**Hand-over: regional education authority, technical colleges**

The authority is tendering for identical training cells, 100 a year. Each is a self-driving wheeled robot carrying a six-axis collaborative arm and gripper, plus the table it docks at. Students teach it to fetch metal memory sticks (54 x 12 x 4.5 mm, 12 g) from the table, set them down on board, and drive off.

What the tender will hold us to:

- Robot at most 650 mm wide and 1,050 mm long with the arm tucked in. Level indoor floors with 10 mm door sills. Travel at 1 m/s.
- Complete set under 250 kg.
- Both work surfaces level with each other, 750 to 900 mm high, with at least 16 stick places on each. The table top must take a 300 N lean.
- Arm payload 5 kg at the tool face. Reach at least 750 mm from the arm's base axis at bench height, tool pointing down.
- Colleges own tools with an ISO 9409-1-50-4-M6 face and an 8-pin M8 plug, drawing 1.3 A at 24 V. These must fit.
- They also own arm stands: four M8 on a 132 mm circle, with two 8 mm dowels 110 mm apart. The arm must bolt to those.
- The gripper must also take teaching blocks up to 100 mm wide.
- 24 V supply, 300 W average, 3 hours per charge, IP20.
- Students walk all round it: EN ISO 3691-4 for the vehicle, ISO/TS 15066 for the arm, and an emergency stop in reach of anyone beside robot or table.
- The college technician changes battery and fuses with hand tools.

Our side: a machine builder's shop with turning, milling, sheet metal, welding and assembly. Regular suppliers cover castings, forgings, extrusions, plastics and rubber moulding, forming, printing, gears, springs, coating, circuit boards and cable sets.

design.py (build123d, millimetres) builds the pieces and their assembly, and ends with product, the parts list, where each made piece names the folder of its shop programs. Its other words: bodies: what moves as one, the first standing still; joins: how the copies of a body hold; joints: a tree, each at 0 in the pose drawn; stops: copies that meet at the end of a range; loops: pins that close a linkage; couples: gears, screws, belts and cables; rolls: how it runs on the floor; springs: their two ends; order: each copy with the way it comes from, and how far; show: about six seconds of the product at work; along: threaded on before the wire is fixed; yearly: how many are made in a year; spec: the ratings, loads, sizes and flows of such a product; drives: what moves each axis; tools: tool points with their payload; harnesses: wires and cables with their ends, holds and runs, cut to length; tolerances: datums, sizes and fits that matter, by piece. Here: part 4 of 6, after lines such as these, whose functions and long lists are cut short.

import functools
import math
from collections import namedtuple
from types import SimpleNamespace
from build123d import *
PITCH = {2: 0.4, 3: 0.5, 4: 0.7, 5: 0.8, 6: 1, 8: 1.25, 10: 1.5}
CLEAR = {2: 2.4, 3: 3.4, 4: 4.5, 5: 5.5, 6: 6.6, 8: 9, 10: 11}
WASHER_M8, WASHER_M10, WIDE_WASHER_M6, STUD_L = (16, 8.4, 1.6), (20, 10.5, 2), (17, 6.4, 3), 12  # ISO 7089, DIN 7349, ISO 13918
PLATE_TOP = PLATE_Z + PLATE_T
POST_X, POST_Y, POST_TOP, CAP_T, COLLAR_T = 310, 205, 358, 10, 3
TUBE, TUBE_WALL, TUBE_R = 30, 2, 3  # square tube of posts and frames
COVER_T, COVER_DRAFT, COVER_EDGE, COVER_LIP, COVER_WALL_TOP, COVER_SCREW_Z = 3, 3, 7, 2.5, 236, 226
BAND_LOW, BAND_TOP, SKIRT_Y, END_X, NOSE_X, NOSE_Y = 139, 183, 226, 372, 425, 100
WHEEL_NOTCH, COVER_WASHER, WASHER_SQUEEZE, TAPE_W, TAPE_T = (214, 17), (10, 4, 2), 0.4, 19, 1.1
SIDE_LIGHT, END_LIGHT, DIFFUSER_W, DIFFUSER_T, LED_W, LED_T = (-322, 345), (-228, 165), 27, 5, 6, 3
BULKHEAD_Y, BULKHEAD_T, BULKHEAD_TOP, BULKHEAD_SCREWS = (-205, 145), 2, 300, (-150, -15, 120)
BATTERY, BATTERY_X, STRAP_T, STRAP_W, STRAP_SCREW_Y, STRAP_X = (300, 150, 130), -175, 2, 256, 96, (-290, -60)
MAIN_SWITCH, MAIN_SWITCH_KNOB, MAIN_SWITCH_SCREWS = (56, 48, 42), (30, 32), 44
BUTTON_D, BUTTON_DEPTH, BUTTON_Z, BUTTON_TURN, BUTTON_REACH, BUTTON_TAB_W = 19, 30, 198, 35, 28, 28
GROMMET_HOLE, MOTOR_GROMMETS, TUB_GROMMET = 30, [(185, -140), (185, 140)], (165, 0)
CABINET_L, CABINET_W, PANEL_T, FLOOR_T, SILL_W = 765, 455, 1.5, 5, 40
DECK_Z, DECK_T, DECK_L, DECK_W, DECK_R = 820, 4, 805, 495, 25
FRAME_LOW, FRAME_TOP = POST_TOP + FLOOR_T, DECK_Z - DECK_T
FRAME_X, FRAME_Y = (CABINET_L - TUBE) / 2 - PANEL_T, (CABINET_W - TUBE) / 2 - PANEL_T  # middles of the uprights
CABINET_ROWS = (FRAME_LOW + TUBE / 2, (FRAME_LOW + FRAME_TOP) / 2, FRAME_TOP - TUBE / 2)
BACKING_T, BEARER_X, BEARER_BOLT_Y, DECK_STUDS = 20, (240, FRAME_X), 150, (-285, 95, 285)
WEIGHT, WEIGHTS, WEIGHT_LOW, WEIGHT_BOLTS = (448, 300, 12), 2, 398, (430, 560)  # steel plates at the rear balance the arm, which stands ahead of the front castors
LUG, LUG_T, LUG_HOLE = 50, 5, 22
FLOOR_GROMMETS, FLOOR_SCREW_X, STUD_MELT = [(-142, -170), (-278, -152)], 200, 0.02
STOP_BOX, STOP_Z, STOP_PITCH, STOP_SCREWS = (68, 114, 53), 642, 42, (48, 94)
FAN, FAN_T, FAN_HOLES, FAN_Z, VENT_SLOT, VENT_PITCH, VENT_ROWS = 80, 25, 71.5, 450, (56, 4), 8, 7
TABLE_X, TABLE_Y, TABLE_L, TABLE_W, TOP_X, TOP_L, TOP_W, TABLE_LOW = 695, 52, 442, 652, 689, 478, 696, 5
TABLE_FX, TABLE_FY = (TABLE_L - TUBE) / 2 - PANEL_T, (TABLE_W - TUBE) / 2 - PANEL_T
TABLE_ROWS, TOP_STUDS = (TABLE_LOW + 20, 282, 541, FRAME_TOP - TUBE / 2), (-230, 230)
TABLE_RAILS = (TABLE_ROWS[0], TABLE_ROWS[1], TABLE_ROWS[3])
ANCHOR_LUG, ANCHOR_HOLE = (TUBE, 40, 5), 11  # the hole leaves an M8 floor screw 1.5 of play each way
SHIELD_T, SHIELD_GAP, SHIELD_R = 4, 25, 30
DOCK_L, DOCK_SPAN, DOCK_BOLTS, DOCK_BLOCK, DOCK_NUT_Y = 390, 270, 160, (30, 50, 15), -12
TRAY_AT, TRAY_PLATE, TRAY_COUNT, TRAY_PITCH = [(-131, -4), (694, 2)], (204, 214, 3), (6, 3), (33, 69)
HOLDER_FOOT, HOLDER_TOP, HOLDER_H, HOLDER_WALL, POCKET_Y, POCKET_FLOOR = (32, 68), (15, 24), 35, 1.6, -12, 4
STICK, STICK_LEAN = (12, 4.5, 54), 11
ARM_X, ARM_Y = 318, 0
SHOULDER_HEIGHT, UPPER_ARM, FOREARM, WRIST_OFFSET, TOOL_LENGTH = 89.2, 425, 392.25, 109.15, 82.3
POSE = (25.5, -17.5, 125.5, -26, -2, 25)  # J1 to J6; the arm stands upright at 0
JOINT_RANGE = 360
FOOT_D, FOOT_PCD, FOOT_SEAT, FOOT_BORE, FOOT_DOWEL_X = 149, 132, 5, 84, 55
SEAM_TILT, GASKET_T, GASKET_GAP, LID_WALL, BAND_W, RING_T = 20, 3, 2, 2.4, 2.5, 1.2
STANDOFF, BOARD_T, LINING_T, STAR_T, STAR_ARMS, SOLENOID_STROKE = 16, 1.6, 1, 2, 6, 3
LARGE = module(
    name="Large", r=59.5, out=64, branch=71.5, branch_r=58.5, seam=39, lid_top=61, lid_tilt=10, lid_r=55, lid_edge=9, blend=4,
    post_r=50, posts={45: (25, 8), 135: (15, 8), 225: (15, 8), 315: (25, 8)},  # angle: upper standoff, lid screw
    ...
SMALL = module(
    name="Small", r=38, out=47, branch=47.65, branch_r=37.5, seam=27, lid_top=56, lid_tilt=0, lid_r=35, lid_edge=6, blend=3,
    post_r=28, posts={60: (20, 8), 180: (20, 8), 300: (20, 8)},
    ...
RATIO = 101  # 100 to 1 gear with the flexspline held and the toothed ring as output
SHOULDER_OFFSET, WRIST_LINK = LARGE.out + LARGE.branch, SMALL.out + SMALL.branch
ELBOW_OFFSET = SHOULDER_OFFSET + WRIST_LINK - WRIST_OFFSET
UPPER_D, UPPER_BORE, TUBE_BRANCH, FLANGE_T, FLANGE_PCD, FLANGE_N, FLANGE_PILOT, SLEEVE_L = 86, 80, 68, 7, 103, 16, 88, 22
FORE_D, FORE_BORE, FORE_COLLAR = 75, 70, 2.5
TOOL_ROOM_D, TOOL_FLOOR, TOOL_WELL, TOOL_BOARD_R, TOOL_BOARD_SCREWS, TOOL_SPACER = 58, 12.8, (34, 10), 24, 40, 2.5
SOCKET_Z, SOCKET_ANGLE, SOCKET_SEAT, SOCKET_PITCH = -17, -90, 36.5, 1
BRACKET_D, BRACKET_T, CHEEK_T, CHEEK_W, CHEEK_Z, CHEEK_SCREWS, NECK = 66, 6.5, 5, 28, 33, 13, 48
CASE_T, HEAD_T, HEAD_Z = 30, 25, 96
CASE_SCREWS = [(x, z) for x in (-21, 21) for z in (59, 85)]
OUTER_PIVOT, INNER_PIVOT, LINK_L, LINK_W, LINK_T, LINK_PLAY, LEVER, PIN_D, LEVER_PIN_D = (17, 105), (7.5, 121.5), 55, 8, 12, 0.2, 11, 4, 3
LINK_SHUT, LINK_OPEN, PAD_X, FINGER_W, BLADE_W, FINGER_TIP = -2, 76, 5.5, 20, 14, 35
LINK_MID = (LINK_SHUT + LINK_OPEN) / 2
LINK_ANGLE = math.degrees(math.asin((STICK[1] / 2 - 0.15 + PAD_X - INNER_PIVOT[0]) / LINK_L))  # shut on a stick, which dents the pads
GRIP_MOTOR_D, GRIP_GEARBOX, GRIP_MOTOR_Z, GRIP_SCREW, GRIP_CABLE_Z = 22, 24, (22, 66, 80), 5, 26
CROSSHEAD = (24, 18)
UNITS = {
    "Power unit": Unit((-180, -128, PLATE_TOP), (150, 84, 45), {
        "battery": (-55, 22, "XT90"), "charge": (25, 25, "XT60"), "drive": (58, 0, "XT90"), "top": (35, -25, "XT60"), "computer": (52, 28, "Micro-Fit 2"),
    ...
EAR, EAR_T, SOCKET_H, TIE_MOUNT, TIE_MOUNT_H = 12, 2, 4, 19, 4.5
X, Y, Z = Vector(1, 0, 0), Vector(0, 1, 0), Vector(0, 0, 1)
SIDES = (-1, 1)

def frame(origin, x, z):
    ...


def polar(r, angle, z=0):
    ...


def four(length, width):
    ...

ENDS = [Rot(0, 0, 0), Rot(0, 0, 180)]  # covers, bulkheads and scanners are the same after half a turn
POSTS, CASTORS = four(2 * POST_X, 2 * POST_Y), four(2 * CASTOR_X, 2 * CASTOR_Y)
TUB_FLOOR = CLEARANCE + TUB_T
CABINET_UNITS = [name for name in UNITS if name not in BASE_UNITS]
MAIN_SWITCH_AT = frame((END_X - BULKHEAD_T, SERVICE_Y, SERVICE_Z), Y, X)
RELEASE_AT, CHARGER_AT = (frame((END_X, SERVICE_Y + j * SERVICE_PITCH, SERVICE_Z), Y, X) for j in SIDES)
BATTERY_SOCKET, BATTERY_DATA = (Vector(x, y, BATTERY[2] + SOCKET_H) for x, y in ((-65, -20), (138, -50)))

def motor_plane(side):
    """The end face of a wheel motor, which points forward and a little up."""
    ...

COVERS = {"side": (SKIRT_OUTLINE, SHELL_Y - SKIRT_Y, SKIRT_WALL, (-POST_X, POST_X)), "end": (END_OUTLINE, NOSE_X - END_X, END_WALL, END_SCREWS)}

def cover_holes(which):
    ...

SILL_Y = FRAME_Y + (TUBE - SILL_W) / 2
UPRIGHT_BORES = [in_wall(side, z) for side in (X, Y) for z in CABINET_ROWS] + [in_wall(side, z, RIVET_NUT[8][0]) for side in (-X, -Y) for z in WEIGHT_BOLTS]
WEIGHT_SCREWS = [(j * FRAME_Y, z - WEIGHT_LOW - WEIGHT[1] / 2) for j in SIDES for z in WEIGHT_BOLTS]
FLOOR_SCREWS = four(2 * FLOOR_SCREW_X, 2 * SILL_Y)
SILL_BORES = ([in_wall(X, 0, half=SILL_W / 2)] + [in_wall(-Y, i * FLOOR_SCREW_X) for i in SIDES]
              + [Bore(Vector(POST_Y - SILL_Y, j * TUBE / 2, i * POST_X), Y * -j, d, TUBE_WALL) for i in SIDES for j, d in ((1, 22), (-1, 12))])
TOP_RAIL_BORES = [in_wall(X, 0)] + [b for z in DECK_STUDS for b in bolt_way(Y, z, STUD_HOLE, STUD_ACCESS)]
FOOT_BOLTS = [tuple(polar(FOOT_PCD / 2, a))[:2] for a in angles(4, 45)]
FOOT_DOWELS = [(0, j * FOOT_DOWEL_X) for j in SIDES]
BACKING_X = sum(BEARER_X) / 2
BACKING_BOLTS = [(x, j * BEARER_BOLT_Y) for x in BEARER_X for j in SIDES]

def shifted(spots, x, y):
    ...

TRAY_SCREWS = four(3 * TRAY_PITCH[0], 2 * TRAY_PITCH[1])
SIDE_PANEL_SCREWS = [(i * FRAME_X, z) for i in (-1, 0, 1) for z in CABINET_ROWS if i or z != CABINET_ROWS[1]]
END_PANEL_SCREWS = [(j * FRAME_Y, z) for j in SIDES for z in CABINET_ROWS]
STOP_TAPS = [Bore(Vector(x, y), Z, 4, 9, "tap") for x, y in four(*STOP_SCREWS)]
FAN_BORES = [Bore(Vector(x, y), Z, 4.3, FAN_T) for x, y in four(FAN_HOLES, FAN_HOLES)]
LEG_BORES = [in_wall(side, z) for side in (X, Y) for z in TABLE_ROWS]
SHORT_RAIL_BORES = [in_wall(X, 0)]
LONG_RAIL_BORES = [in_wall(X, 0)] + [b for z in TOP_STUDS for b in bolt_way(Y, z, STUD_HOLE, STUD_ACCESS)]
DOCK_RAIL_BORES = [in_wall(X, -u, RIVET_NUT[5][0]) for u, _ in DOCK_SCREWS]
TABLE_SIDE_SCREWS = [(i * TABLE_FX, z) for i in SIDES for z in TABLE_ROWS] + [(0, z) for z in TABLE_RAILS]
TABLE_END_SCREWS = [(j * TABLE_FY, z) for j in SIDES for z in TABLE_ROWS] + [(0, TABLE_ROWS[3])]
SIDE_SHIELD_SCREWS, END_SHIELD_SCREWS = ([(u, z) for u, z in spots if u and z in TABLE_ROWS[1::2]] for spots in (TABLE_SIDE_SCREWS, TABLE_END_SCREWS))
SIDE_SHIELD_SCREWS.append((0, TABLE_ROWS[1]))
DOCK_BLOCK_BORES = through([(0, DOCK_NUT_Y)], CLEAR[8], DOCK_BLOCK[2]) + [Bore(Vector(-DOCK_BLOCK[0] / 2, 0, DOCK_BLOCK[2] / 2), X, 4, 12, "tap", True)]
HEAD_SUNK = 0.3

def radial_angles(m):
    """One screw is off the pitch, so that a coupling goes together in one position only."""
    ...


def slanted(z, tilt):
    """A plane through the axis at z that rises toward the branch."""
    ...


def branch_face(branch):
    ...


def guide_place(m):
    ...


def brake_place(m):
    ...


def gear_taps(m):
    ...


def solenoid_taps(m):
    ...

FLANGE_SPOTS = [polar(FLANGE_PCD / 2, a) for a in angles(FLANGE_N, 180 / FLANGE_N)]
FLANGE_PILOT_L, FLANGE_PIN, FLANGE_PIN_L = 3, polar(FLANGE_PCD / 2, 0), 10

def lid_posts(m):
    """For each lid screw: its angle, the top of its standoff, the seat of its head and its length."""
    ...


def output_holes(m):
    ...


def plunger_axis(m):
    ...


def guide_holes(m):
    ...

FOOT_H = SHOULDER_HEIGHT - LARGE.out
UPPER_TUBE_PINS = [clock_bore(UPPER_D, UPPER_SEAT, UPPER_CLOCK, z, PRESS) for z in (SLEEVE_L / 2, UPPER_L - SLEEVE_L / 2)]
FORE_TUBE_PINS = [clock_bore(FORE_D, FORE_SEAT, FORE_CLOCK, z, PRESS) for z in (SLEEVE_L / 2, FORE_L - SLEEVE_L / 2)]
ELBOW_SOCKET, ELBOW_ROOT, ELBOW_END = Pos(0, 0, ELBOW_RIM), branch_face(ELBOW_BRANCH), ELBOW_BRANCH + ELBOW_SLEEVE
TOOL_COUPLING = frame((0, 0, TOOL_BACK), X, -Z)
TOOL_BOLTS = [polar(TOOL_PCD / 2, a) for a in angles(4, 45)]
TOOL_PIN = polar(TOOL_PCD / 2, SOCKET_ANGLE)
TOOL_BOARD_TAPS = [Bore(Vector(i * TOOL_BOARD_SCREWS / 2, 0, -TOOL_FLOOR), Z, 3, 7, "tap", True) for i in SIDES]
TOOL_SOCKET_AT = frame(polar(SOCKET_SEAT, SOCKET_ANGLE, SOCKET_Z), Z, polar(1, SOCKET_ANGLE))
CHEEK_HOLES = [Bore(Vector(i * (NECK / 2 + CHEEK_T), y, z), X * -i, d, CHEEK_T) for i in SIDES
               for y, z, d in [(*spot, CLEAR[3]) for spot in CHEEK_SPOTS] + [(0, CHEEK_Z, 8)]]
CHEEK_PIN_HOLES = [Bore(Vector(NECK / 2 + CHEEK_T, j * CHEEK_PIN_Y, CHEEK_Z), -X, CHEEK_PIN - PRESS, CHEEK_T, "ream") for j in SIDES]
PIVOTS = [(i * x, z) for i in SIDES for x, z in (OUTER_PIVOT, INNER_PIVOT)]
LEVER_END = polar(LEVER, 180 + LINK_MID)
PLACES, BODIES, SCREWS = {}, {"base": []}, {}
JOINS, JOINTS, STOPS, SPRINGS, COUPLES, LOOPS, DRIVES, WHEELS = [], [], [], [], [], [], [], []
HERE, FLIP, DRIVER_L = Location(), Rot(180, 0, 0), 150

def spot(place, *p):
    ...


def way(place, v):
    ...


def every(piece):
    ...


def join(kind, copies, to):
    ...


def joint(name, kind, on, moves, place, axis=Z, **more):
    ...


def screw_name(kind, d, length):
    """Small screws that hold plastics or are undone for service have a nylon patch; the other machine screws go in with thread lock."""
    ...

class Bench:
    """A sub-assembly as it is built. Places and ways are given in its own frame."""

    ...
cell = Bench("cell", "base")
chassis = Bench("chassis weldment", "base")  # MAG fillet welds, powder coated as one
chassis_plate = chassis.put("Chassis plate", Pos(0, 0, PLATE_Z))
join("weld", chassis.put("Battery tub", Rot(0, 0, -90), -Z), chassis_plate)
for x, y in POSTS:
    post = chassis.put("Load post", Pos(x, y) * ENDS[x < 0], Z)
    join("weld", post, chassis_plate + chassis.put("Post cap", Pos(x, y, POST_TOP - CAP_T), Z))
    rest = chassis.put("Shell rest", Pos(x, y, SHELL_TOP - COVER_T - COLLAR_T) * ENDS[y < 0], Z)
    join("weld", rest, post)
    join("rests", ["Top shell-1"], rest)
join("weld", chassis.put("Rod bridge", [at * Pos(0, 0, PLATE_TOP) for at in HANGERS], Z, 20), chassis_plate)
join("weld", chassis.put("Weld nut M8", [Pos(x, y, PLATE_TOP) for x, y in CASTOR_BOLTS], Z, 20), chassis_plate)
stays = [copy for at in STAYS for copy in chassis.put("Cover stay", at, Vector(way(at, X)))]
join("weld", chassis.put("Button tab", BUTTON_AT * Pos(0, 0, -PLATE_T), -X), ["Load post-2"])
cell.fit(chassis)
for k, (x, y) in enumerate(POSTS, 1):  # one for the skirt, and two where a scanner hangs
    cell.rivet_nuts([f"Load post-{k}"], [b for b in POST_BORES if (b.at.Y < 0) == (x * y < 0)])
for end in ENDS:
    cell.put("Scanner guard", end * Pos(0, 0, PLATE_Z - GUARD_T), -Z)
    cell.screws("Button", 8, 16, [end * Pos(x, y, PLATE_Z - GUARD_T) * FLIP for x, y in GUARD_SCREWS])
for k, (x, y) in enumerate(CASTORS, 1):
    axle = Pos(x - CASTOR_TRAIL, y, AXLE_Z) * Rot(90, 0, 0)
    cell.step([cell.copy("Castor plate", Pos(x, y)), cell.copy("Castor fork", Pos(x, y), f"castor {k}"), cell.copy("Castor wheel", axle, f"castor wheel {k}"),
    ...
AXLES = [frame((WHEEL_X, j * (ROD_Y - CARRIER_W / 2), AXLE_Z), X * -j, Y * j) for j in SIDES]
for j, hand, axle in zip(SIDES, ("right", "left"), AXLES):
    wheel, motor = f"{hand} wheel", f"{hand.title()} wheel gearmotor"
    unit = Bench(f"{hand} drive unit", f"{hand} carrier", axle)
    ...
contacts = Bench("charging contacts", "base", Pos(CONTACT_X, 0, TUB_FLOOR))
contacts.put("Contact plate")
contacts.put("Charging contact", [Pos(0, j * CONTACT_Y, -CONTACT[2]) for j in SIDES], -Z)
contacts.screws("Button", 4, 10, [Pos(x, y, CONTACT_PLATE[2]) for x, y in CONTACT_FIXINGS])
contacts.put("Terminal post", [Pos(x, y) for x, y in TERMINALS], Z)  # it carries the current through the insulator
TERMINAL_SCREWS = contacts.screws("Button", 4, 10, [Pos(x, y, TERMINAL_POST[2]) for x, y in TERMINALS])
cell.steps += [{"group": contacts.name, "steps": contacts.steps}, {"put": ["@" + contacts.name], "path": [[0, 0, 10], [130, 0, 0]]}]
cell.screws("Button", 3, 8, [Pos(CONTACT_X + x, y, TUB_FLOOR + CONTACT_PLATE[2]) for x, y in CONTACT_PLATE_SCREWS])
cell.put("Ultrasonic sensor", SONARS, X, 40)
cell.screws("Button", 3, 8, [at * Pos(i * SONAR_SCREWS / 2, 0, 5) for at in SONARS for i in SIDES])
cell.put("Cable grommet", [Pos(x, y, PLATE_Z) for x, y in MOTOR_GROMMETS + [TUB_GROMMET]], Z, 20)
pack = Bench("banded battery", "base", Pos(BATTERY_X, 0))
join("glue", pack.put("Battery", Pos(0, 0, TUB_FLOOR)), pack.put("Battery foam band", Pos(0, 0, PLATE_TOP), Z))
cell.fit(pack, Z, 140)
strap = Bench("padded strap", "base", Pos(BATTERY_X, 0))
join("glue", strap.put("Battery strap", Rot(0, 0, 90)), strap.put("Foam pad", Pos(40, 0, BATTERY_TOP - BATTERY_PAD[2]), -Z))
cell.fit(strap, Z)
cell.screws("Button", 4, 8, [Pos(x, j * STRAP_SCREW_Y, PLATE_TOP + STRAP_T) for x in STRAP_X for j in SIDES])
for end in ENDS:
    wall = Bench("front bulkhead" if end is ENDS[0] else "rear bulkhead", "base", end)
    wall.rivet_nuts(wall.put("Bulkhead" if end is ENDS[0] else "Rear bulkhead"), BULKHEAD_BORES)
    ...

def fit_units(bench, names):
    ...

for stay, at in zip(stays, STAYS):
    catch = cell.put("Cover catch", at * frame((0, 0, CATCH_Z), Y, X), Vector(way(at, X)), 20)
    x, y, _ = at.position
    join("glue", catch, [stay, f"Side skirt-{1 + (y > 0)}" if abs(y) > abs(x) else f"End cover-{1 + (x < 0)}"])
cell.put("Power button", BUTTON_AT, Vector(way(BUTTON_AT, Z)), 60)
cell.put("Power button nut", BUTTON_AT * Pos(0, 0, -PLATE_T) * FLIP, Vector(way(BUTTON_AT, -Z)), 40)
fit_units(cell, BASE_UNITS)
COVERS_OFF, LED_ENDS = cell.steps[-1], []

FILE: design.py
for end in ENDS:
    for which, piece, back, light, mount in (("side", "Side skirt", frame((0, -SKIRT_Y, 0), X, -Y), SIDE_LIGHT, 20),
                                             ("end", "End cover", frame((END_X, 0, 0), Y, X), END_LIGHT, 14)):
        cover = Bench(f"{piece.lower()} {len(PLACES.get(piece, [])) + 1}", "base", end * back)
        ledge, wall = frame((0, BAND_TOP, 0), X, Y) * Rot(COVER_DRAFT, 0, 0), COVERS[which][2]
        skin = cover.put(piece)
        strip, pane = ledge * Pos(0, -COVER_T - 0.5 - LED_W / 2), ledge * Pos(sum(light) / 2, -COVER_T - 1 - LED_W - DIFFUSER_W / 2)
        join("glue", cover.put(f"{which.title()} LED strip", strip * Pos(sum(wall) / 2, 0), Y, 70), skin)
        tape = cover.put(f"{which.title()} foam tape", pane, Y, 70)
        join("glue", tape, skin + cover.put(f"{which.title()} diffuser", pane * Pos(0, 0, TAPE_T), Y, 70))
        LED_ENDS.append(end * back * strip * (Pos(wall[1], 0, LED_T / 2) if which == "side" else Pos(wall[0], 0, LED_T / 2) * ENDS[1]))
        out = Vector(way(end * back, Z))
        if which == "side":
            cell.put("Skirt spacer", [end * back * Pos(b.at) * FLIP for b in cover_holes(which)], out, 30)
        cell.fit(cover, out, 80)
        washers = [end * back * Pos(b.at + Z * (COVER_T - WASHER_SQUEEZE)) for b in cover_holes(which)]  # they take up the forming's uneven wall
        cell.put("Rubber washer", washers, out, 30)
        cell.screws("Button", 4, mount, [at * Pos(0, 0, COVER_WASHER[2]) for at in washers])
BASE_OPEN = cell.steps[-1]
cell.put("Top shell", HERE, Z, 170)


# ---------------------------------------------------------------- cabinet
def level(at, outward):
    """A level tube or an upright panel: its own y is up."""
    return frame(at, outward, outward.cross(Z))


def face(at, outward):
    return frame(at, Z.cross(outward), outward)


def corner(x, y):
    return Pos(x, y) * Rot(0, 0, {(1, 1): 0, (0, 1): 90, (0, 0): 180, (1, 0): 270}[x > 0, y > 0])


def fit_top(bench, top, piece, at, studs, tray_at, sticks, lean):
    """A top with its studs and its tray goes on a frame, and nuts inside the rails draw it down."""
    plate_copy = top.put(piece, at * Pos(0, 0, FRAME_TOP))
    join("weld", top.put("Weld stud", [Pos(x, y, FRAME_TOP + STUD_MELT) * FLIP for x, y in studs], -Z), plate_copy)  # capacitor discharge, no mark on top
    tray = Pos(*tray_at, DECK_Z + TRAY_PLATE[2])
    top.put("Tray plate", Pos(*tray_at, DECK_Z), Z)
    holder = top.put("Tray", tray, Z)
    top.screws("Tapping", 3.5, 16, [Pos(x, y, FRAME_TOP) * FLIP for x, y in shifted(TRAY_SCREWS, *tray_at)])
    bench.fit(top, Z, 60)
    bench.put("Wide washer M6", [Pos(x, y, FRAME_TOP - TUBE_WALL) * FLIP for x, y in studs], -Z, 40)
    bench.put("Flange nut M6", [Pos(x, y, FRAME_TOP - TUBE_WALL - WIDE_WASHER_M6[2]) * FLIP for x, y in studs], -Z, 40)
    lift = POCKET_FLOOR + STICK[0] / 2 * math.sin(math.radians(STICK_LEAN))
    pockets = [tray * Pos((i - 2.5) * TRAY_PITCH[0] + lean * 0.4, j * TRAY_PITCH[1] + POCKET_Y, lift) * Rot(0, lean * STICK_LEAN, 0) for i, j in sticks]
    join("rests", bench.put("Stick", pockets, Z), holder)


cage = Bench("cabinet frame", "base")  # TIG welds, ground flush under the panels
uprights = cage.put("Cabinet upright", [corner(x, y) for x, y in four(2 * FRAME_X, 2 * FRAME_Y)])
for k, j in enumerate(SIDES):
    join("weld", cage.put("Cabinet sill", level((0, j * SILL_Y, CABINET_ROWS[0]), Y * j), Y * j)
         + cage.put("Cabinet top rail", level((0, j * FRAME_Y, CABINET_ROWS[2]), Y * j), Y * j), uprights[k::2])
for k, i, z in ((0, -1, CABINET_ROWS[0]), (0, -1, CABINET_ROWS[2]), (2, 1, CABINET_ROWS[0])):
    join("weld", cage.put("Cabinet cross rail", level((i * FRAME_X, 0, z), X * i), X * i), uprights[k:k + 2])
BEARER_Z = FRAME_TOP - BACKING_T - TUBE / 2
for k, j in enumerate(SIDES, 1):
    join("weld", cage.put("Bearer post", Pos(BEARER_X[0], j * FRAME_Y), Y * j), [f"Cabinet sill-{k}", f"Cabinet top rail-{k}"])
    for x, out, post in ((TUBE / 2 - FRAME_X, -Y, uprights[k - 1]), (BEARER_X[0] - TUBE / 2, Y, f"Bearer post-{k}")):
        join("weld", cage.put("Lifting lug", face((x, j * FRAME_Y, FRAME_TOP - TUBE), out) * Pos(0, 0, -LUG_T / 2), Y * j), [post, f"Cabinet top rail-{k}"])
for x, ends in zip(BEARER_X, (every("Cabinet top rail") + every("Bearer post"), uprights[2:])):
    join("weld", cage.put("Arm bearer", level((x, 0, BEARER_Z), X), Z), ends)
for piece, bores in (("Cabinet upright", UPRIGHT_BORES), ("Cabinet sill", SILL_BORES), ("Cabinet top rail", TOP_RAIL_BORES)):
    cage.rivet_nuts(every(piece), bores)
for upright, inward in zip(uprights, (X, Y)):
    cage.rivet_nuts([upright], [b for b in UPRIGHT_BORES if b.along == inward], 8)
cabinet = Bench("cabinet", "base")  # with the arm on it, it lifts off the base after four screws and four plugs
cabinet.put("Cabinet floor", Pos(0, 0, POST_TOP))
cabinet.put("Cable grommet", [Pos(x, y, POST_TOP) for x, y in FLOOR_GROMMETS], Z, 20)
fit_units(cabinet, CABINET_UNITS)
cabinet.fit(cage, Z, 180)
cabinet.screws("Button", 4, 14, [Pos(x, y, POST_TOP) * FLIP for x, y in FLOOR_SCREWS])
cell.fit(cabinet, Z)
cell.put("Washer M10", [Pos(x, y, FRAME_LOW + TUBE_WALL) for x, y in POSTS], Z)
cell.screws("Cap", 10, 20, [Pos(x, y, FRAME_LOW + TUBE_WALL + WASHER_M10[2]) for x, y in POSTS], travel=60)
WEIGHT_AT = face((TUBE / 2 - FRAME_X, 0, WEIGHT_LOW + WEIGHT[1] / 2), X)
for k in range(WEIGHTS):
    cell.put("Counterweight", WEIGHT_AT * Pos(0, 0, k * WEIGHT[2]), path=[[20, 0, 0], [0, -480, 0]])
cell.put("Washer M8", [WEIGHT_AT * Pos(u, v, WEIGHTS * WEIGHT[2]) for u, v in WEIGHT_SCREWS], X, 20)
cell.screws("Button", 8, 40, [WEIGHT_AT * Pos(u, v, WEIGHTS * WEIGHT[2] + WASHER_M8[2]) for u, v in WEIGHT_SCREWS])  # their heads stay 11 off the rear mounts' axes
cell.put("Backing plate", Pos(BACKING_X, 0, FRAME_TOP - BACKING_T), Z)
cell.screws("Cap", 8, 25, [Pos(x, y, FRAME_TOP - 9) for x, y in BACKING_BOLTS])
cell.put("Flange nut M8", [Pos(x, y, BEARER_Z + TUBE / 2 - TUBE_WALL) * FLIP for x, y in BACKING_BOLTS], -Z, 60)
join("press", cell.put("Foot dowel", [Pos(ARM_X + x, ARM_Y + y, DECK_Z - 18) for x, y in FOOT_DOWELS], Z), ["Backing plate-1"])
fit_top(cell, Bench("deck", "base"), "Deck", HERE, [(j * x, j * FRAME_Y) for x in DECK_STUDS for j in SIDES], TRAY_AT[0], [(0, 1), (2, 1), (4, 1), (0, 0)], -1)

# ---------------------------------------------------------------- arm
FOOT = Pos(ARM_X, ARM_Y, DECK_Z)
SHOULDER = FOOT * Pos(0, 0, SHOULDER_HEIGHT) * Rot(0, 0, POSE[0])
UPPER = SHOULDER * Pos(0, -SHOULDER_OFFSET, 0) * Rot(0, POSE[1], 0)
FORE = UPPER * Pos(0, ELBOW_OFFSET, UPPER_ARM) * Rot(0, POSE[2], 0)
WRIST_1 = FORE * Pos(0, -WRIST_LINK, FOREARM) * Rot(0, POSE[3], 0)
WRIST_2 = WRIST_1 * Pos(0, 0, WRIST_LINK) * Rot(0, 0, POSE[4])
TOOL = WRIST_2 * Pos(TOOL_LENGTH, 0, 0) * Rot(POSE[5], 0, 0) * frame((0, 0, 0), -Y, X)
ELBOW = FORE * frame((0, 0, 0), Z, -Y)
MODULES = [SHOULDER * frame((0, 0, 0), -Y, Z), UPPER * frame((0, 0, 0), Z, -Y), UPPER * frame((0, 0, UPPER_ARM), -Z, -Y),
           FORE * frame((0, 0, FOREARM), -Z, Y), WRIST_1 * frame((0, 0, 0), Y, -Z), WRIST_2 * frame((0, 0, 0), -Z, -X)]
SIZES, LID_POSTS = [LARGE] * 3 + [SMALL] * 3, []
# For each axis: its name, its housing, the links that housing and output belong to, and the socket that takes the output
AXES = [("base", "Base housing", "shoulder", "base", FOOT * Pos(0, 0, FOOT_H)),
        ("shoulder", "Upper arm housing", "upper arm", "shoulder", MODULES[0] * branch_face(LARGE.branch)),
        ("elbow", "Upper arm housing", "upper arm", "forearm", ELBOW * ELBOW_SOCKET),
        ("wrist 1", "Wrist housing", "forearm", "wrist link 1", MODULES[4] * branch_face(SMALL.branch)),
        ("wrist 2", "Wrist housing", "wrist link 1", "wrist link 2", MODULES[5] * branch_face(SMALL.branch)),
        ("wrist 3", "Wrist housing", "wrist link 2", "tool", TOOL * TOOL_COUPLING)]

def joint_module(k):
    """Builds a joint on the bench: stator, rotor and bearings, gear, output, brake, encoders, board."""
    (name, casting, fixed, driven, socket), m, place = AXES[k], SIZES[k], MODULES[k]
    size, rotor, bench = m.name + " ", f"{name} rotor", Bench(f"{name} joint", fixed, place)
    turn = place.inverse() * socket * Pos(0, 0, m.out)
    case = bench.put(casting)
    if casting == "Upper arm housing":
        join("press", bench.put("Flange dowel", branch_face(TUBE_BRANCH) * Pos(FLANGE_PIN - Z * FLANGE_PIN_L / 2), X, 20), case)
    join("glue", stator := bench.put(size + "stator", HERE, -Z, 80), case)

    spindle = Bench(f"{name} motor shaft", rotor, place)
    shaft = spindle.put(size + "motor shaft")
    join("glue", magnets := spindle.put(size + "rotor", HERE, Z), shaft)
    for z, side, body in ((m.bulkhead, Z, fixed), (m.front_bearing, -Z, driven)):
        rings = [spindle.copy(size + "bearing inner ring", Pos(0, 0, z)), spindle.copy(size + "bearing outer ring", Pos(0, 0, z), body)]
        join("press", rings[:1], shaft)
        if side == Z:
            spindle.step(rings, side, 40)
            join("glue", rings[1:], case)
    bench.fit(spindle, -Z, 100)
    wall = Bench(f"{name} seal", fixed, place)
    carrier = wall.put(size + "seal carrier")
    join("press", carrier, case + wall.put(size + "shaft seal", Pos(0, 0, m.seal_seat), -Z, 20))
    bench.fit(wall, -Z, 60)
    gear = bench.step([bench.copy(size + "flexspline"), bench.copy(size + "circular spline", turn, driven), bench.copy(size + "wave generator", HERE, rotor)],
                      -Z)
    join("press", gear[2:], shaft)
    bench.screws("Cap", m.screw, m.gear_screw, [Pos(b.at - Z * m.ring_l) * FLIP for b in gear_taps(m)])
    bench.step(rings, -Z, 30)

    output = Bench(f"{name} output", driven, place * turn)
    flange = output.put(size + "output flange")
    join("press", output.put(size + "seal band", Pos(0, 0, -m.out), Z, 110), flange)  # stretched on
    output.put(size + "preload washer", Pos(0, 0, m.washer_seat), Z, 110)
    output.put(size + "bearing O-ring", Pos(0, 0, m.o_ring), Z, 20)
    bench.fit(output, -Z, 120)
    bench.screws("Cap", m.screw, m.spline_screw, [turn * Pos(b.at - Z * m.web) * FLIP for b in output_holes(m)], driven)

    bench.put(size + "circlip", Pos(0, 0, m.clip) * Rot(0, 0, 180), Z, body=rotor)
    for n in range(m.discs):
        bench.put(size + "brake spring", Pos(0, 0, m.disc_seat + n * m.disc[2]), Z, body=rotor)
    lining = bench.put(size + "friction washer", Pos(0, 0, m.star - LINING_T), Z, body=rotor)
    clutch = bench.put(size + "brake star", Pos(0, 0, m.star) * Rot(0, 0, m.brake_angle), Z, body=f"{name} brake star") + lining
    bench.put(size + "friction washer", Pos(0, 0, m.hub_seat - LINING_T), Z, body=rotor)
    latch = Bench(f"{name} brake", fixed, place)
    solenoid = latch.step([latch.copy(m.brake + " solenoid", brake_place(m)), latch.copy(m.brake + " pin", brake_place(m) * plunger_axis(m), f"{name} brake pin")])
    latch.put(m.guide_name, guide_place(m), polar(-1, m.brake_angle), 20)
    bench.fit(latch, Z, 60)
    bench.screws("Cap", *m.guide_screw, [guide_place(m) * Pos(b.at - Z * b.head[1]) for b in guide_holes(m)])
    bench.screws("Cap", 2, 5, [Pos(b.at + Z) for b in solenoid_taps(m)])
    # Both go in with thread lock; after service the joint is zeroed again.
    for holder, ring, body, travel in (("encoder hub", "motor", rotor, 60), ("wire tube", "output", driven, 140)):
        coded = Bench(f"{name} {ring} encoder", body, place)
        join("glue", coded.put(size + holder), coded.put(f"{size}{ring} encoder ring", HERE, Z, 20))
        bench.fit(coded, Z, travel)
    join("press", bench.put("Wire grip" if driven == "tool" else size + "mouth bush", Pos(0, 0, m.tube_end), -Z, 20, driven), every(size + "wire tube")[-1:])
    bench.put(f"Standoff M3x{STANDOFF}", [Pos(polar(m.post_r, a, m.bulkhead_top)) for a in m.posts], Z)
    bench.put(size + "drive board", Pos(0, 0, m.board), Z)
    LID_POSTS.append({a: bench.put(f"Standoff M3x{length}", Pos(polar(m.post_r, a, m.board + BOARD_T)), Z)[0] for a, (length, _) in m.posts.items()})
    join("glue", bench.put(size + "wire guide", Rot(0, 0, m.plug_side), Z, 20), every(size + "drive board")[-1:])

    inboard = k < 2  # at the base and the shoulder the output stands and the housing turns
    sense = (1, -1, -1, 1, -1, -1)[k]
    joint(name, "hinge", *((driven, fixed) if inboard else (fixed, driven)), place * Pos(0, 0, m.gear_face), Z * sense,
          range=[-JOINT_RANGE - POSE[k], JOINT_RANGE - POSE[k]])
    joint(rotor, "hinge", fixed, rotor, place, Z * (-sense if inboard else sense))
    joint(f"{name} brake slip", "hinge", rotor, f"{name} brake star", place * Pos(0, 0, m.star), holds_by=clutch)  # the star slips when the pin stops it at speed
    joint(f"{name} brake pin", "slide", fixed, f"{name} brake pin", place * brake_place(m) * plunger_axis(m), -Z, range=[0, SOLENOID_STROKE], holds_by=solenoid)
    COUPLES.append({"follows": rotor, "drive": name, "ratio": RATIO, "between": [gear[2], gear[0 if inboard else 1]], "unit": True})
    # The gear's largest average torque, and the controller's limit. Base and shoulder are capped lower, and the tool's speed and acceleration are limited, so that the arm neither turns the robot nor lifts its castors.
    rated, peak = {"base": (80, 80), "shoulder": (108, 130)}.get(name, (108, 150) if m is LARGE else (11, 28))
    DRIVES.append({"joint": name, "by": stator + magnets, "rated": rated, "peak": peak, "speed": 180, "brake": True})
    return bench


def couple(m, piece, socket, body, bench=cell):
    """Screws a coupling shut and covers it. The bus lead that passes it is already in, and is drawn on as the two halves meet."""
    r = m.branch_r - RING_T - HEAD_SUNK
    bench.screws("Countersunk", m.screw, m.radial_l, [socket * frame(polar(r, a, -m.socket / 2), Z, polar(1, a)) for a in radial_angles(m)], body, DRIVER_L)
    join("press", bench.put(m.name + " slide ring", socket, body=body, in_place="opened"), [piece])  # stretched on


def toward(place, v=Z):
    return Vector(way(place, v))


def clock(bench, end, bore, collar, sleeve):
    at = end * Plane(bore.at + Z * collar, z_dir=bore.along).location
    join("press", bench.put("Tube pin", at, -toward(at), 15), sleeve)


cell.put("Arm foot", FOOT, Z)
cell.screws("Cap", 8, 25, [FOOT * Pos(x, y, FOOT_SEAT) for x, y in FOOT_BOLTS])
turret = Bench("base and shoulder", "shoulder")  # they are coupled on the bench, where a driver reaches the lower screws
for k in (0, 1):
    turret.fit(joint_module(k), toward(MODULES[k]), 40)
couple(LARGE, "Base housing-1", AXES[1][4], "shoulder", turret)
cell.fit(turret, Z, 40)
couple(LARGE, "Arm foot-1", AXES[0][4], "base")
upper = Bench("upper arm tube", "upper arm")
flanges = [MODULES[k] * branch_face(TUBE_BRANCH) for k in (1, 2)]
tube = upper.put("Upper arm tube", flanges[0] * Pos(0, 0, FLANGE_T))
for at in flanges:
    sleeve = upper.put("Upper tube flange", at, -toward(at))
    join("glue", sleeve, tube)
    clock(upper, at, UPPER_TUBE_PINS[0], FLANGE_T, sleeve)
for part, at in zip((upper, joint_module(2)), flanges):
    cell.fit(part, toward(UPPER), 40)
    for p in FLANGE_SPOTS:  # each screw is brought in from the side, between the two flanges
        cell.put(screw_name("Cap", 4, 10), at * Pos(p + Z * (FLANGE_T - 4)), body="upper arm", path=[way(at, Z * 30), way(at, p)])
fore, root, wrist = Bench("forearm", "forearm"), ELBOW * ELBOW_ROOT, MODULES[3] * branch_face(SMALL.branch)
elbow = fore.put("Elbow casting", ELBOW)
tube = fore.put("Forearm tube", root, toward(root))
for at, collar, sleeve in ((root, 0, elbow), (wrist, FORE_COLLAR, fore.put("Forearm tube end", wrist, -toward(wrist)))):
    join("glue", sleeve, tube)
    clock(fore, at, FORE_TUBE_PINS[0], collar, sleeve)
cell.fit(fore, -toward(ELBOW), 40)
couple(LARGE, "Elbow casting-1", AXES[2][4], "forearm")
cell.fit(joint_module(3), toward(FORE), 40)
couple(SMALL, "Wrist housing-1", wrist, "forearm")
for k in (3, 4):
    cell.fit(joint_module(k + 1), -toward(MODULES[k]), 40)
    couple(SMALL, f"Wrist housing-{k - 1}", AXES[k][4], AXES[k][3])
tool = Bench("tool flange", "tool", TOOL)
tool.put("Tool flange")
tool.put("Tool socket", TOOL_SOCKET_AT, polar(1, SOCKET_ANGLE), 20)
TOOL_BOARD_AT = Pos(0, 0, -TOOL_FLOOR - TOOL_SPACER) * FLIP
tool.put("Board spacer", [Pos(b.at) * FLIP for b in TOOL_BOARD_TAPS], -Z)
tool.put("Tool board", TOOL_BOARD_AT, -Z)
tool.screws("Cap", 3, 10, [TOOL_BOARD_AT * Pos(b.at.X, 0, BOARD_T) for b in TOOL_BOARD_TAPS])
cell.fit(tool, toward(TOOL), 40)
couple(SMALL, "Tool flange-1", AXES[5][4], "tool")
LIDS_OFF = cell.steps[-1]
for (_, _, body, _, _), m, place, casting in zip(AXES, SIZES, MODULES, every("Base housing") + every("Upper arm housing") + every("Wrist housing")):
    join("glue", cell.put(m.name + " lid gasket", place * slanted(m.seam, SEAM_TILT).location, toward(place), body=body), [casting])
    cell.put(m.name + " lid", place, toward(place), body=body)
    for a, _, seat, length in lid_posts(m):
        cell.screws("Cap", 3, length, [place * Pos(polar(m.post_r, a, seat))], body)

# ---------------------------------------------------------------- gripper
FLAT = frame((0, 0, 0), X, -Y)  # from a flat piece's plane to the gripper's


def crosshead_z(angle):
    return OUTER_PIVOT[1] + LEVER * math.sin(math.radians(angle - LINK_MID))


cell.put("Tool dowel", TOOL * Pos(TOOL_PIN - Z * 6), toward(TOOL), body="tool")
cell.put("Gripper bracket", TOOL, toward(TOOL), body="tool")
cell.screws("Cap", 6, 14, [TOOL * Pos(p + Z * BRACKET_T) for p in TOOL_BOLTS], "tool", 60)
works = Bench("gripper works", "tool", TOOL * FLAT)
grip_motor = works.step([works.copy("Gripper gearmotor", FLAT.inverse()), works.copy("Gripper lead screw", FLAT.inverse(), "gripper screw")])
CROSSHEAD_AT = Pos(0, crosshead_z(LINK_ANGLE))
crosshead = works.put("Crosshead", CROSSHEAD_AT, Y, 40, "crosshead")
joint("gripper", "hinge", "tool", "gripper screw", TOOL * Pos(0, 0, GRIP_MOTOR_Z[2]), -Z,
      range=[round((crosshead_z(a) - crosshead_z(LINK_ANGLE)) * 360 / PITCH[GRIP_SCREW]) for a in (LINK_SHUT, LINK_OPEN)])
joint("crosshead", "slide", "tool", "crosshead", TOOL * FLAT * CROSSHEAD_AT, Y)
COUPLES.append({"follows": "crosshead", "drive": "gripper", "ratio": PITCH[GRIP_SCREW] / 360, "between": crosshead + grip_motor[1:]})
for hand, half in (("near", HERE), ("far", Rot(0, 180, 0))):
    outer, inner = (half * Pos(pivot) * Rot(0, 0, -LINK_ANGLE) for pivot in (OUTER_PIVOT, INNER_PIVOT))
    tip, lever = inner * Pos(0, LINK_L) * Rot(0, 0, LINK_ANGLE), outer * Pos(LEVER_END)
    finger = Bench(f"{hand} finger", f"{hand} finger", TOOL * FLAT)
    blade = finger.put("Finger", tip)
    join("glue", finger.put("Finger pad", tip * frame((-PAD_X, 0, 0), -Z, X), toward(tip, -X), 20), blade)
    for piece, at in (("Inner link", inner), ("Outer link", outer)):
        link = finger.put(piece, at * Pos(0, 0, -LINK_T / 2), -Y, body=f"{hand} {piece.lower()}")
        join("press", finger.put("Knuckle pin", at * Pos(0, LINK_L, -FINGER_W / 2), Z, 30), blade)
        joint(f"{hand} {piece.lower()}", "hinge", "tool", f"{hand} {piece.lower()}", TOOL * FLAT * at)
    works.fit(finger, toward(half, X), 40)
    join("press", works.put("Lever pin", lever * Pos(0, 0, -CROSSHEAD[1] / 2), Z, 30, f"{hand} outer link"), link)
    joint(f"{hand} finger", "hinge", f"{hand} outer link", f"{hand} finger", TOOL * FLAT * outer * Pos(0, LINK_L))
    LOOPS += [{"between": [f"{hand} inner link", f"{hand} finger"], "at": spot(TOOL * FLAT * tip, 0, 0, 0), "axis": way(TOOL, Y)},
              {"between": ["crosshead", f"{hand} outer link"], "type": "slot", "at": spot(TOOL * FLAT * lever, 0, 0, 0), "axis": way(TOOL, Y),
               "along": way(TOOL, X)}]
gripper = Bench("gripper", "tool", TOOL * FLAT)
case = gripper.put("Gripper case")
gripper.fit(works, -Z, 40)
cap = Bench("gripper cover", "tool", TOOL * FLAT)
cap.put("Gripper cover", Rot(0, 180, 0))
cap.put("Gripper grommet", Pos(0, GRIP_CABLE_Z, -CASE_T / 2), -Z, 20)
gripper.fit(cap, -Z, 30)  # it is threaded over the motor's own cable, whose plug goes on afterwards
gripper.screws("Cap", 3, 16, [Pos(x, z, 4.5 - CASE_T / 2) * FLIP for x, z in CASE_SCREWS])
join("press", gripper.put("Pivot pin", [Pos(x, z, -12) for x, z in PIVOTS], -Z, 40), case)
cell.fit(gripper, toward(TOOL, Y), 45)
join("press", cell.put("Cheek dowel", [TOOL * frame(b.at, Z, b.along) for b in CHEEK_PIN_HOLES], toward(TOOL, X), 20, "tool"), ["Gripper bracket-1"])
cell.screws("Button", 3, 10, [TOOL * frame(b.at, Z, -b.along) for b in CHEEK_HOLES if b.d == CLEAR[3]], "tool")
cell.put("Gripper plug", TOOL * TOOL_SOCKET_AT, toward(TOOL * TOOL_SOCKET_AT), 20, "tool")
HELD = TOOL * Pos(0, 7, INNER_PIVOT[1] + LINK_L + FINGER_TIP - 14) * Rot(0, 0, 90) * Rot(0, 200, 0) * Pos(0, 0, 7 - STICK[2])
held = cell.put("Stick", HELD, toward(TOOL, Y), 40, "held stick")
joint("held stick", "slide", "tool", "held stick", HELD, -Z, range=[0, 45], comes_out=True, holds_by=["Finger pad-1", held[0]])  # the pads only pinch it, and let it go in any direction

# ---------------------------------------------------------------- cabinet panels
STOP_AT = face((-CABINET_L / 2, 0, STOP_Z), -X)
FAN_AT = face((CABINET_L / 2 - PANEL_T, 0, FAN_Z), -X)
for i, piece in zip(SIDES, ("Cabinet rear panel", "Cabinet front panel")):
    at, end = face((i * (CABINET_L / 2 - PANEL_T), 0, 0), X * i), Bench(piece.lower(), "base")
    end.put(piece, at)
    if i < 0:
        buttons = [STOP_AT * Pos(0, j * STOP_PITCH / 2, STOP_BOX[2]) for j in SIDES]
        end.step([end.copy("Emergency stop box", STOP_AT), end.copy("Emergency stop button", buttons[0]), end.copy("Reset button", buttons[1])], -X)
        end.screws("Button", 4, 8, [STOP_AT * Pos(b.at - Z * PANEL_T) * FLIP for b in STOP_TAPS])
    else:
        end.put("Fan", FAN_AT, -X)
        end.screws("Button", 4, 30, [FAN_AT * Pos(b.at - Z * PANEL_T) * FLIP for b in FAN_BORES])
        end.put("Nut M4", [FAN_AT * Pos(b.at + Z * FAN_T) for b in FAN_BORES], -X, 20)
    cell.fit(end, X * i, 60)
    cell.screws("Button", 4, 10, [at * Pos(u, z, PANEL_T) for u, z in END_PANEL_SCREWS])
CABINET_OPEN = cell.steps[-1]
for j in SIDES:
    at = face((0, j * (CABINET_W / 2 - PANEL_T), 0), Y * j)
    cell.put("Cabinet side panel", at, Y * j)
    cell.screws("Button", 4, 10, [at * Pos(u, z, PANEL_T) for u, z in SIDE_PANEL_SCREWS])

# ---------------------------------------------------------------- table: it stands by itself, and the robot drives up to its buffers
TABLE = Pos(TABLE_X, TABLE_Y)
table, trestle = Bench("table", "table", TABLE), Bench("table frame", "table", TABLE)
legs = trestle.put("Table leg", [corner(x, y) for x, y in four(2 * TABLE_FX, 2 * TABLE_FY)])
for k, j in enumerate(SIDES):
    join("weld", trestle.put("Table short rail", [level((0, j * TABLE_FY, z), Y * j) for z in TABLE_RAILS], Y * j), legs[k::2])
    join("weld", trestle.put("Table long rail", level((j * TABLE_FX, 0, TABLE_ROWS[3]), X * j), X * j)
         + trestle.put("Table dock rail", level((j * TABLE_FX, 0, TABLE_ROWS[1]), X * j), X * j), legs[2 * k:2 * k + 2])
for leg, (x, y) in zip(legs, four(2 * TABLE_FX, 2 * TABLE_FY)):
    join("weld", trestle.put("Anchor lug", Pos(x, y, TABLE_LOW) * ENDS[y > 0] * Pos(0, (TUBE + ANCHOR_LUG[1]) / 2), -Z), [leg])
table.fit(trestle)
table.rivet_nuts(legs, LEG_BORES)
table.rivet_nuts(every("Table short rail"), SHORT_RAIL_BORES)
table.rivet_nuts(every("Table long rail"), LONG_RAIL_BORES)
table.rivet_nuts(["Table dock rail-1"], DOCK_RAIL_BORES, 5)
for glide, leg in zip(table.put("Table glide", [Pos(x, y) for x, y in four(2 * TABLE_FX, 2 * TABLE_FY)], -Z, 30), legs):
    join("press", [glide], [leg])
fit_top(table, Bench("table top", "table", TABLE), "Table top", Pos(TOP_X - TABLE_X, 0), [(i * TABLE_FX, y) for i in SIDES for y in TOP_STUDS],
        (TRAY_AT[1][0] - TABLE_X, TRAY_AT[1][1] - TABLE_Y), [(1, 1)], 1)
for piece, out, half, spots, shield, posts in (("Table dock panel", -X, TABLE_L / 2, TABLE_END_SCREWS, None, []),
                                               ("Table end panel", X, TABLE_L / 2, TABLE_END_SCREWS, "End shield", END_SHIELD_SCREWS),
                                               *[("Table side panel", Y * j, TABLE_W / 2, TABLE_SIDE_SCREWS, "Side shield",
                                                  SIDE_SHIELD_SCREWS if j < 0 else []) for j in SIDES]):
    at = face(out * (half - PANEL_T), out)
    table.put(piece, at, out)
    table.screws("Button", 4, 10, [at * Pos(u, z, PANEL_T) for u, z in spots if (u, z) not in posts], travel=15)
    if posts:
        table.put(f"Standoff M4x{SHIELD_GAP}", [at * Pos(u, z, PANEL_T) for u, z in posts], out, 30)
        table.put(shield, at * Pos(0, 0, PANEL_T + SHIELD_GAP), out)
        table.screws("Button", 4, 10, [at * Pos(u, z, PANEL_T + SHIELD_GAP + SHIELD_T) for u, z in posts])
DOCK = Vector(-(TABLE_L + TUBE) / 2, -TABLE_Y, TABLE_ROWS[1])
bar = table.put("Dock bar", level(DOCK, -X), -X)
for j in SIDES:
    join("press", table.put("Dock bar plug", face(DOCK + Y * j * (DOCK_L / 2 + TABLE_LOW), Y * -j), Y * j, 20), bar)
table.screws("Cap", 5, 12, [face(DOCK + Vector(TUBE / 2 - TUBE_WALL, j * DOCK_BOLTS / 2), -X) for j in SIDES], travel=45)
blocks = [Pos(DOCK + Vector(0, j * DOCK_SPAN / 2, TUBE / 2)) for j in SIDES]
table.put("Dock block", blocks, Z)
table.screws("Cap", 8, 25, [at * Pos(0, DOCK_NUT_Y, -TUBE_WALL) * FLIP for at in blocks], travel=60)
table.put("Washer M8", [at * Pos(0, DOCK_NUT_Y, DOCK_BLOCK[2]) for at in blocks], Z, 20)
table.put("Cap nut M8", [at * Pos(0, DOCK_NUT_Y, DOCK_BLOCK[2] + WASHER_M8[2]) for at in blocks], Z, 20)
for piece, at in zip(("Long dock buffer", "Dock buffer"), blocks):
    table.put(piece, at * face(DOCK_BLOCK_BORES[-1].at, -X), -X, 20)
cell.fit(table, X, 400)
joint("undock", "slide", "base", "table", TABLE * Pos(DOCK), X, range=[0, 500], loose=True)  # nothing joins or guides the two; the robot drives away freely


# Rails
#   24 V, 45 A     battery, with its own fuse and protection > battery switch > power unit, which the power button latches on and off;
#                  it fuses each outlet, and switches the charging contacts (20 A) and the charging socket (10 A)
#   24 V, 30 A     power unit > contactor pair > wheel controller > each wheel motor (3 phases; brake, Hall sensors and encoder by its signal cable)
#   24 V, 25 A     power unit > isolator > converter, which draws 16 A from a flat pack at the arm's steady limit; the breaker passes its 32 A peaks of a second
#   48 V, 12.5 A   converter > arm controller (6 A without end, the rest for peaks)
#   48 V, 5 A      slow fuse in the arm controller > arm bus (12 A peak, with RS-485) > three large drive boards > wrist 1
#   48 V, 3 A      slow fuse at each wrist board's inlet > three small drive boards > tool board
#   12, 5, 3.3 V   made on each drive board, for its gate drivers, brake solenoid and two angle sensors; its three half bridges feed the joint's motor
#   24 V, 1.5 A    tool board (2.5 A peak, resettable fuse) > tool socket > gripper motor with its own driver, on an RS-485 line of its own
#   24 V, 2 A each power unit > computer (USB: cameras and wheel controller; 5 V: ultrasonic sensors), router, LED strips, safety controller (scanners); arm controller > fan
# The battery's protection board and the power unit are on the computer's CAN line: it reads charge and temperature, sets the lights, switches and confirms charging,
# and is warned before the power goes.
# The stop button and both scanners go to the safety controller on two channels each. It reads a sine-cosine encoder of its own on each wheel motor, takes an open or
# shorted line for a fault, and switches the scanners' fields by speed. A scanner stops wheels and arm on a powered ramp, by two wired channels to each that stop when
# they are dead; if a wheel doesn't slow down at once, two more take its torque off and its brake closes. The stop button does the same, and half a second later drops both
# contactors and the arm's 48 V, so that the brakes close at a standstill. The brake release blocks the drives and lifts the wheels' brakes, for pushing by hand.
HARNESSES = []
INLETS = ("in", "battery", "charge", "charger", "power")
ALIKE = {("Power unit", "Micro-Fit 2"): "any of the three serves: same 24 V, same fuse", ("Router", "RJ45"): "any port serves",
         ("Computer", "USB-C"): "any port serves", ("Wheel controller", "MR60"): "black housings on the right, yellow on the left"}


def unit_socket(unit, name, **more):
    (x, y, z), size, sockets = UNITS[unit]
    u, v, plug = sockets[name]
    keyed = ("an inlet has pins" if name in INLETS else "an outlet has sleeves") if plug.startswith("XT") else ALIKE.get((unit, plug))
    return {"on": f"{unit}-1", "by": plug, "at": [x + u, y + v, z + size[2] + SOCKET_H], "out": [0, 0, 1], "row": [1, 0, 0],
            **({"keyed": keyed} if keyed else {}), **more}


def wire_end(copy, by, place, at, out, row=None, **more):
    return {"on": copy, "by": by, "at": spot(place, *at), "out": way(place, out), **({"row": way(place, row)} if row else {}), **more}


def inline(plug, at, out, mate, **more):
    return {"by": plug, "at": list(at), "out": list(out), "row": [0, 1, 0], "mates": mate, **more}


def header(board, ref, **more):
    keyed = {"keyed": "the inlet's header and plug are red, the outlet's white"} if board.startswith("Small") and ref in ("J1", "J2") else {}
    return {"board": board, "ref": ref, **keyed, **more}


def tie(on, at, along, d, step, normal=Z, way_out=()):
    """Sticks a mount on a copy just before a step, and ties a bundle of diameter d to it."""
    join("glue", mount := [cell.copy("Tie mount", frame(at, along, normal))], [on])
    cell.steps.insert(cell.steps.index(step), {"put": mount, "path": [list(move) for move in (normal * 20, *way_out)]})
    return {"tie": mount[0], "at": list(Vector(at) + normal * (TIE_MOUNT_H + d / 2 + 0.2)), "along": list(along)}


def harness(name, after, ends, runs, holds=None, **content):
    """after: a copy, or the step of the order."""
    HARNESSES.append({"name": name, "after": after if isinstance(after, str) else after["put"][-1], "ends": ends, "holds": holds or {},
                      "runs": runs, **content})


def pin_to_pin(wires, ends="ab"):
    """Each wire (net, size and colour, amps) joins the next pin of two ends."""
    return [[net, *(f"{end}.{pin}" for end in ends), *rest] for pin, (net, *rest) in enumerate(wires, 1)]


def lead(name, after, a, via, b, wires=(), cable=None, cover=None):
    """One run from end a to end b, by way of free lengths, points and ties."""
    holds = {f"tie {k}": item for k, item in enumerate(filter(lambda item: isinstance(item, dict), via), 1)}
    names = iter(holds)
    run = {"via": ["a", *[next(names) if isinstance(item, dict) else list(item) if isinstance(item, tuple) else item for item in via], "b"],
           **({"cover": cover} if cover else {})}
    content = {"cables": [{**cable, "from": "a", "to": "b"}]} if cable else {"wires": pin_to_pin(wires)}
    harness(name, after, {"a": a, "b": b}, [run], holds, **content)


def supply(size, amps, rail="+24V"):
    return [(rail, f"{size} red", amps), ("GND", f"{size} black", amps)]


def phases(size, amps):
    return [(f"MOTOR_{phase}", f"{size} {colour}", amps) for phase, colour in zip("UVW", ("red", "white", "black"))]


CORE_COLOURS = ("white", "brown", "green", "yellow", "grey", "pink", "blue", "red")  # DIN 47100


def multicore(kind, nets, amps):
    return {"kind": kind, "cores": [[net, str(pin), str(pin), CORE_COLOURS[pin - 1], amps] for pin, net in enumerate(nets.split(), 1)]}


def points(place, *spots):
    return [spot(place, *p) for p in spots]


def on_chassis(x, y, along, d):
    under_switch = x < BATTERY_X - BATTERY[0] / 2 and abs(y) < BATTERY[1] / 2
    return tie("Chassis plate-1", (x, y, PLATE_TOP), along, d, BASE_OPEN, way_out=(Z * 30, X * 60, Z * 150) if under_switch else ())


def on_bulkhead(y, z, along, d):
    under_switch = abs(y) < BATTERY[1] / 3
    return tie("Rear bulkhead-1", (BULKHEAD_T - END_X, y, z), along, d, BASE_OPEN, X, (Z * (215 - z), X * 73, Z * 150) if under_switch else ())


def on_unit(unit, x, y, along, d, step=BASE_OPEN):
    return tie(f"{unit}-1", (x, y, UNITS[unit].at[2] + UNITS[unit].size[2]), along, d, step)


def behind_controller(y, z, along, d):
    (x, _, _), (length, _, _), _ = UNITS["Wheel controller"]
    return tie("Wheel controller-1", (x - length / 2, y, z), along, d, BASE_OPEN, -X, [Z * 100])


# ---------------------------------------------------------------- base: cables cross ahead of the battery or behind it, so that it lifts out with them in place
USB, ETHERNET = {"kind": "USB cable", "d": 3.5, "amps": 0.5}, {"kind": "Cat6", "d": 3.8}
CAN = [("CAN_H", "AWG26 yellow", 0.05), ("CAN_L", "AWG26 green", 0.05), ("GND", "AWG26 black", 0.05)]
SWITCH_IN, SWITCH_OUT = (wire_end("Battery switch-1", "ferrule", ENDS[1] * MAIN_SWITCH_AT, (u, 0, -MAIN_SWITCH[2]), -Z, Y, pitch=14) for u in (-14, 14))
lead("Battery", BASE_OPEN, wire_end("Battery-1", "XT90", Pos(BATTERY_X, 0, TUB_FLOOR), BATTERY_SOCKET, Z, X), [130, (-258, -14, 256)], SWITCH_IN,
     supply("AWG10 silicone", 45))
lead("Battery data", BASE_OPEN, wire_end("Battery-1", "JST XH 4", Pos(BATTERY_X, 0, TUB_FLOOR), BATTERY_DATA, Z, Y), [145, (-72, -72, 245)],
     unit_socket("Power unit", "battery data"), CAN + [("WAKE", "AWG26 white", 0.01)], cover="twisted")
lead("Switched battery", BASE_OPEN, SWITCH_OUT, [150, (-255, -65, 272)], unit_socket("Power unit", "battery"), supply("AWG10 silicone", 45))
lead("Cable charging", BASE_OPEN, wire_end("Charging socket-1", "lead", ENDS[1] * CHARGER_AT, (0, 0, -22), -Z, X), [215, (-300, -90, 278), (-225, -128, 272)],
     unit_socket("Power unit", "charger"), supply("AWG16 silicone", 10, "CABLE_CHARGE"), cover="twisted")
lead("Brake release", BASE_OPEN, wire_end("Brake release switch-1", "solder", ENDS[1] * RELEASE_AT, (0, 0, -BUTTON_DEPTH - 7), -Z, X, pitch=BUTTON_D / 2),
     [205, (-305, 70, 275), (-255, 126, 268)], unit_socket("Safety controller", "release"), [("RELEASE_KEY", "AWG26 white", 0.01), ("GND", "AWG26 black", 0.01)],
     cover="twisted")
lead("Drive supply", BASE_OPEN, unit_socket("Power unit", "drive"), [165, (-62, -128, 275)], unit_socket("Contactor pair", "in"), supply("AWG12 silicone", 30))
lead("Switched drive supply", BASE_OPEN, unit_socket("Contactor pair", "out"), [130, (58, -80, 270)], unit_socket("Wheel controller", "power"),
     supply("AWG12 silicone", 30))
lead("Wheel stop", BASE_OPEN, unit_socket("Wheel controller", "stop"), [345, (35, 55, 280), (-35, 92, 295), (-125, 100, 285)], unit_socket("Safety controller", "wheel stop"),
     cable=multicore("8x0.14 screened cable", "RUN_1 RUN_2 TORQUE_1 TORQUE_2 STOPPED_1 STOPPED_2 GND RELEASE", 0.8))
MOTOR_BACKS = [axle * motor_plane(j).location for j, axle in zip(SIDES, AXLES)]
SPEED_WAYS = ([300, (191, -140, PLATE_TOP), (185, -125, 215), (155, -95, 200), on_chassis(143, -35, Y, 5), 92, on_chassis(143, 55, Y, 5), 155, (138, 112, 188),
               (110, 137, 198), on_unit("Router", 65, 140, -X, 5), 43, on_unit("Router", 22, 140, -X, 5), 250, (-55, 141, 225), (-92, 141, 275)],
              [280, (191, 140, PLATE_TOP), (175, 154, 205), on_unit("Router", 65, 160, -X, 5), 65, on_unit("Router", 0, 160, -X, 5), 230, (-55, 160, 225), (-92, 159, 275)])
for j, hand in zip(SIDES, ("Right", "Left")):
    motor, back, n = f"{hand} wheel gearmotor-1", MOTOR_BACKS[j > 0], (j + 3) // 2
    x, y = MOTOR_GROMMETS[j > 0]
    lead(f"{hand} motor", BASE_OPEN, wire_end(motor, "lead", back, (-7, 0, 0), Z, X), [290, (x, y - 5 * j, PLATE_TOP), (150, 95 * j, 255)],
         unit_socket("Wheel controller", f"motor {n}"), phases("AWG16 silicone", 11), cover="braid")
    lead(f"{hand} motor signals", BASE_OPEN, wire_end(motor, "lead", back, (7, 0, 0), Z),
         [380, (x, y + 5 * j, PLATE_TOP), (185, 135 * j, 235), (145, 65 * j, 290)], unit_socket("Wheel controller", f"signal {n}"),
         cable=multicore("8x0.14 screened cable", "+5V GND HALL_U HALL_V HALL_W A B BRAKE", 0.4))
    lead(f"{hand} wheel speed", BASE_OPEN, wire_end(motor, "lead", back, (0, -12 * j, 0), Z), SPEED_WAYS[j > 0], unit_socket("Safety controller", f"speed {n}"),
         cable=multicore("6x0.14 screened cable", "+5V GND SIN+ SIN- COS+ COS-", 0.1))
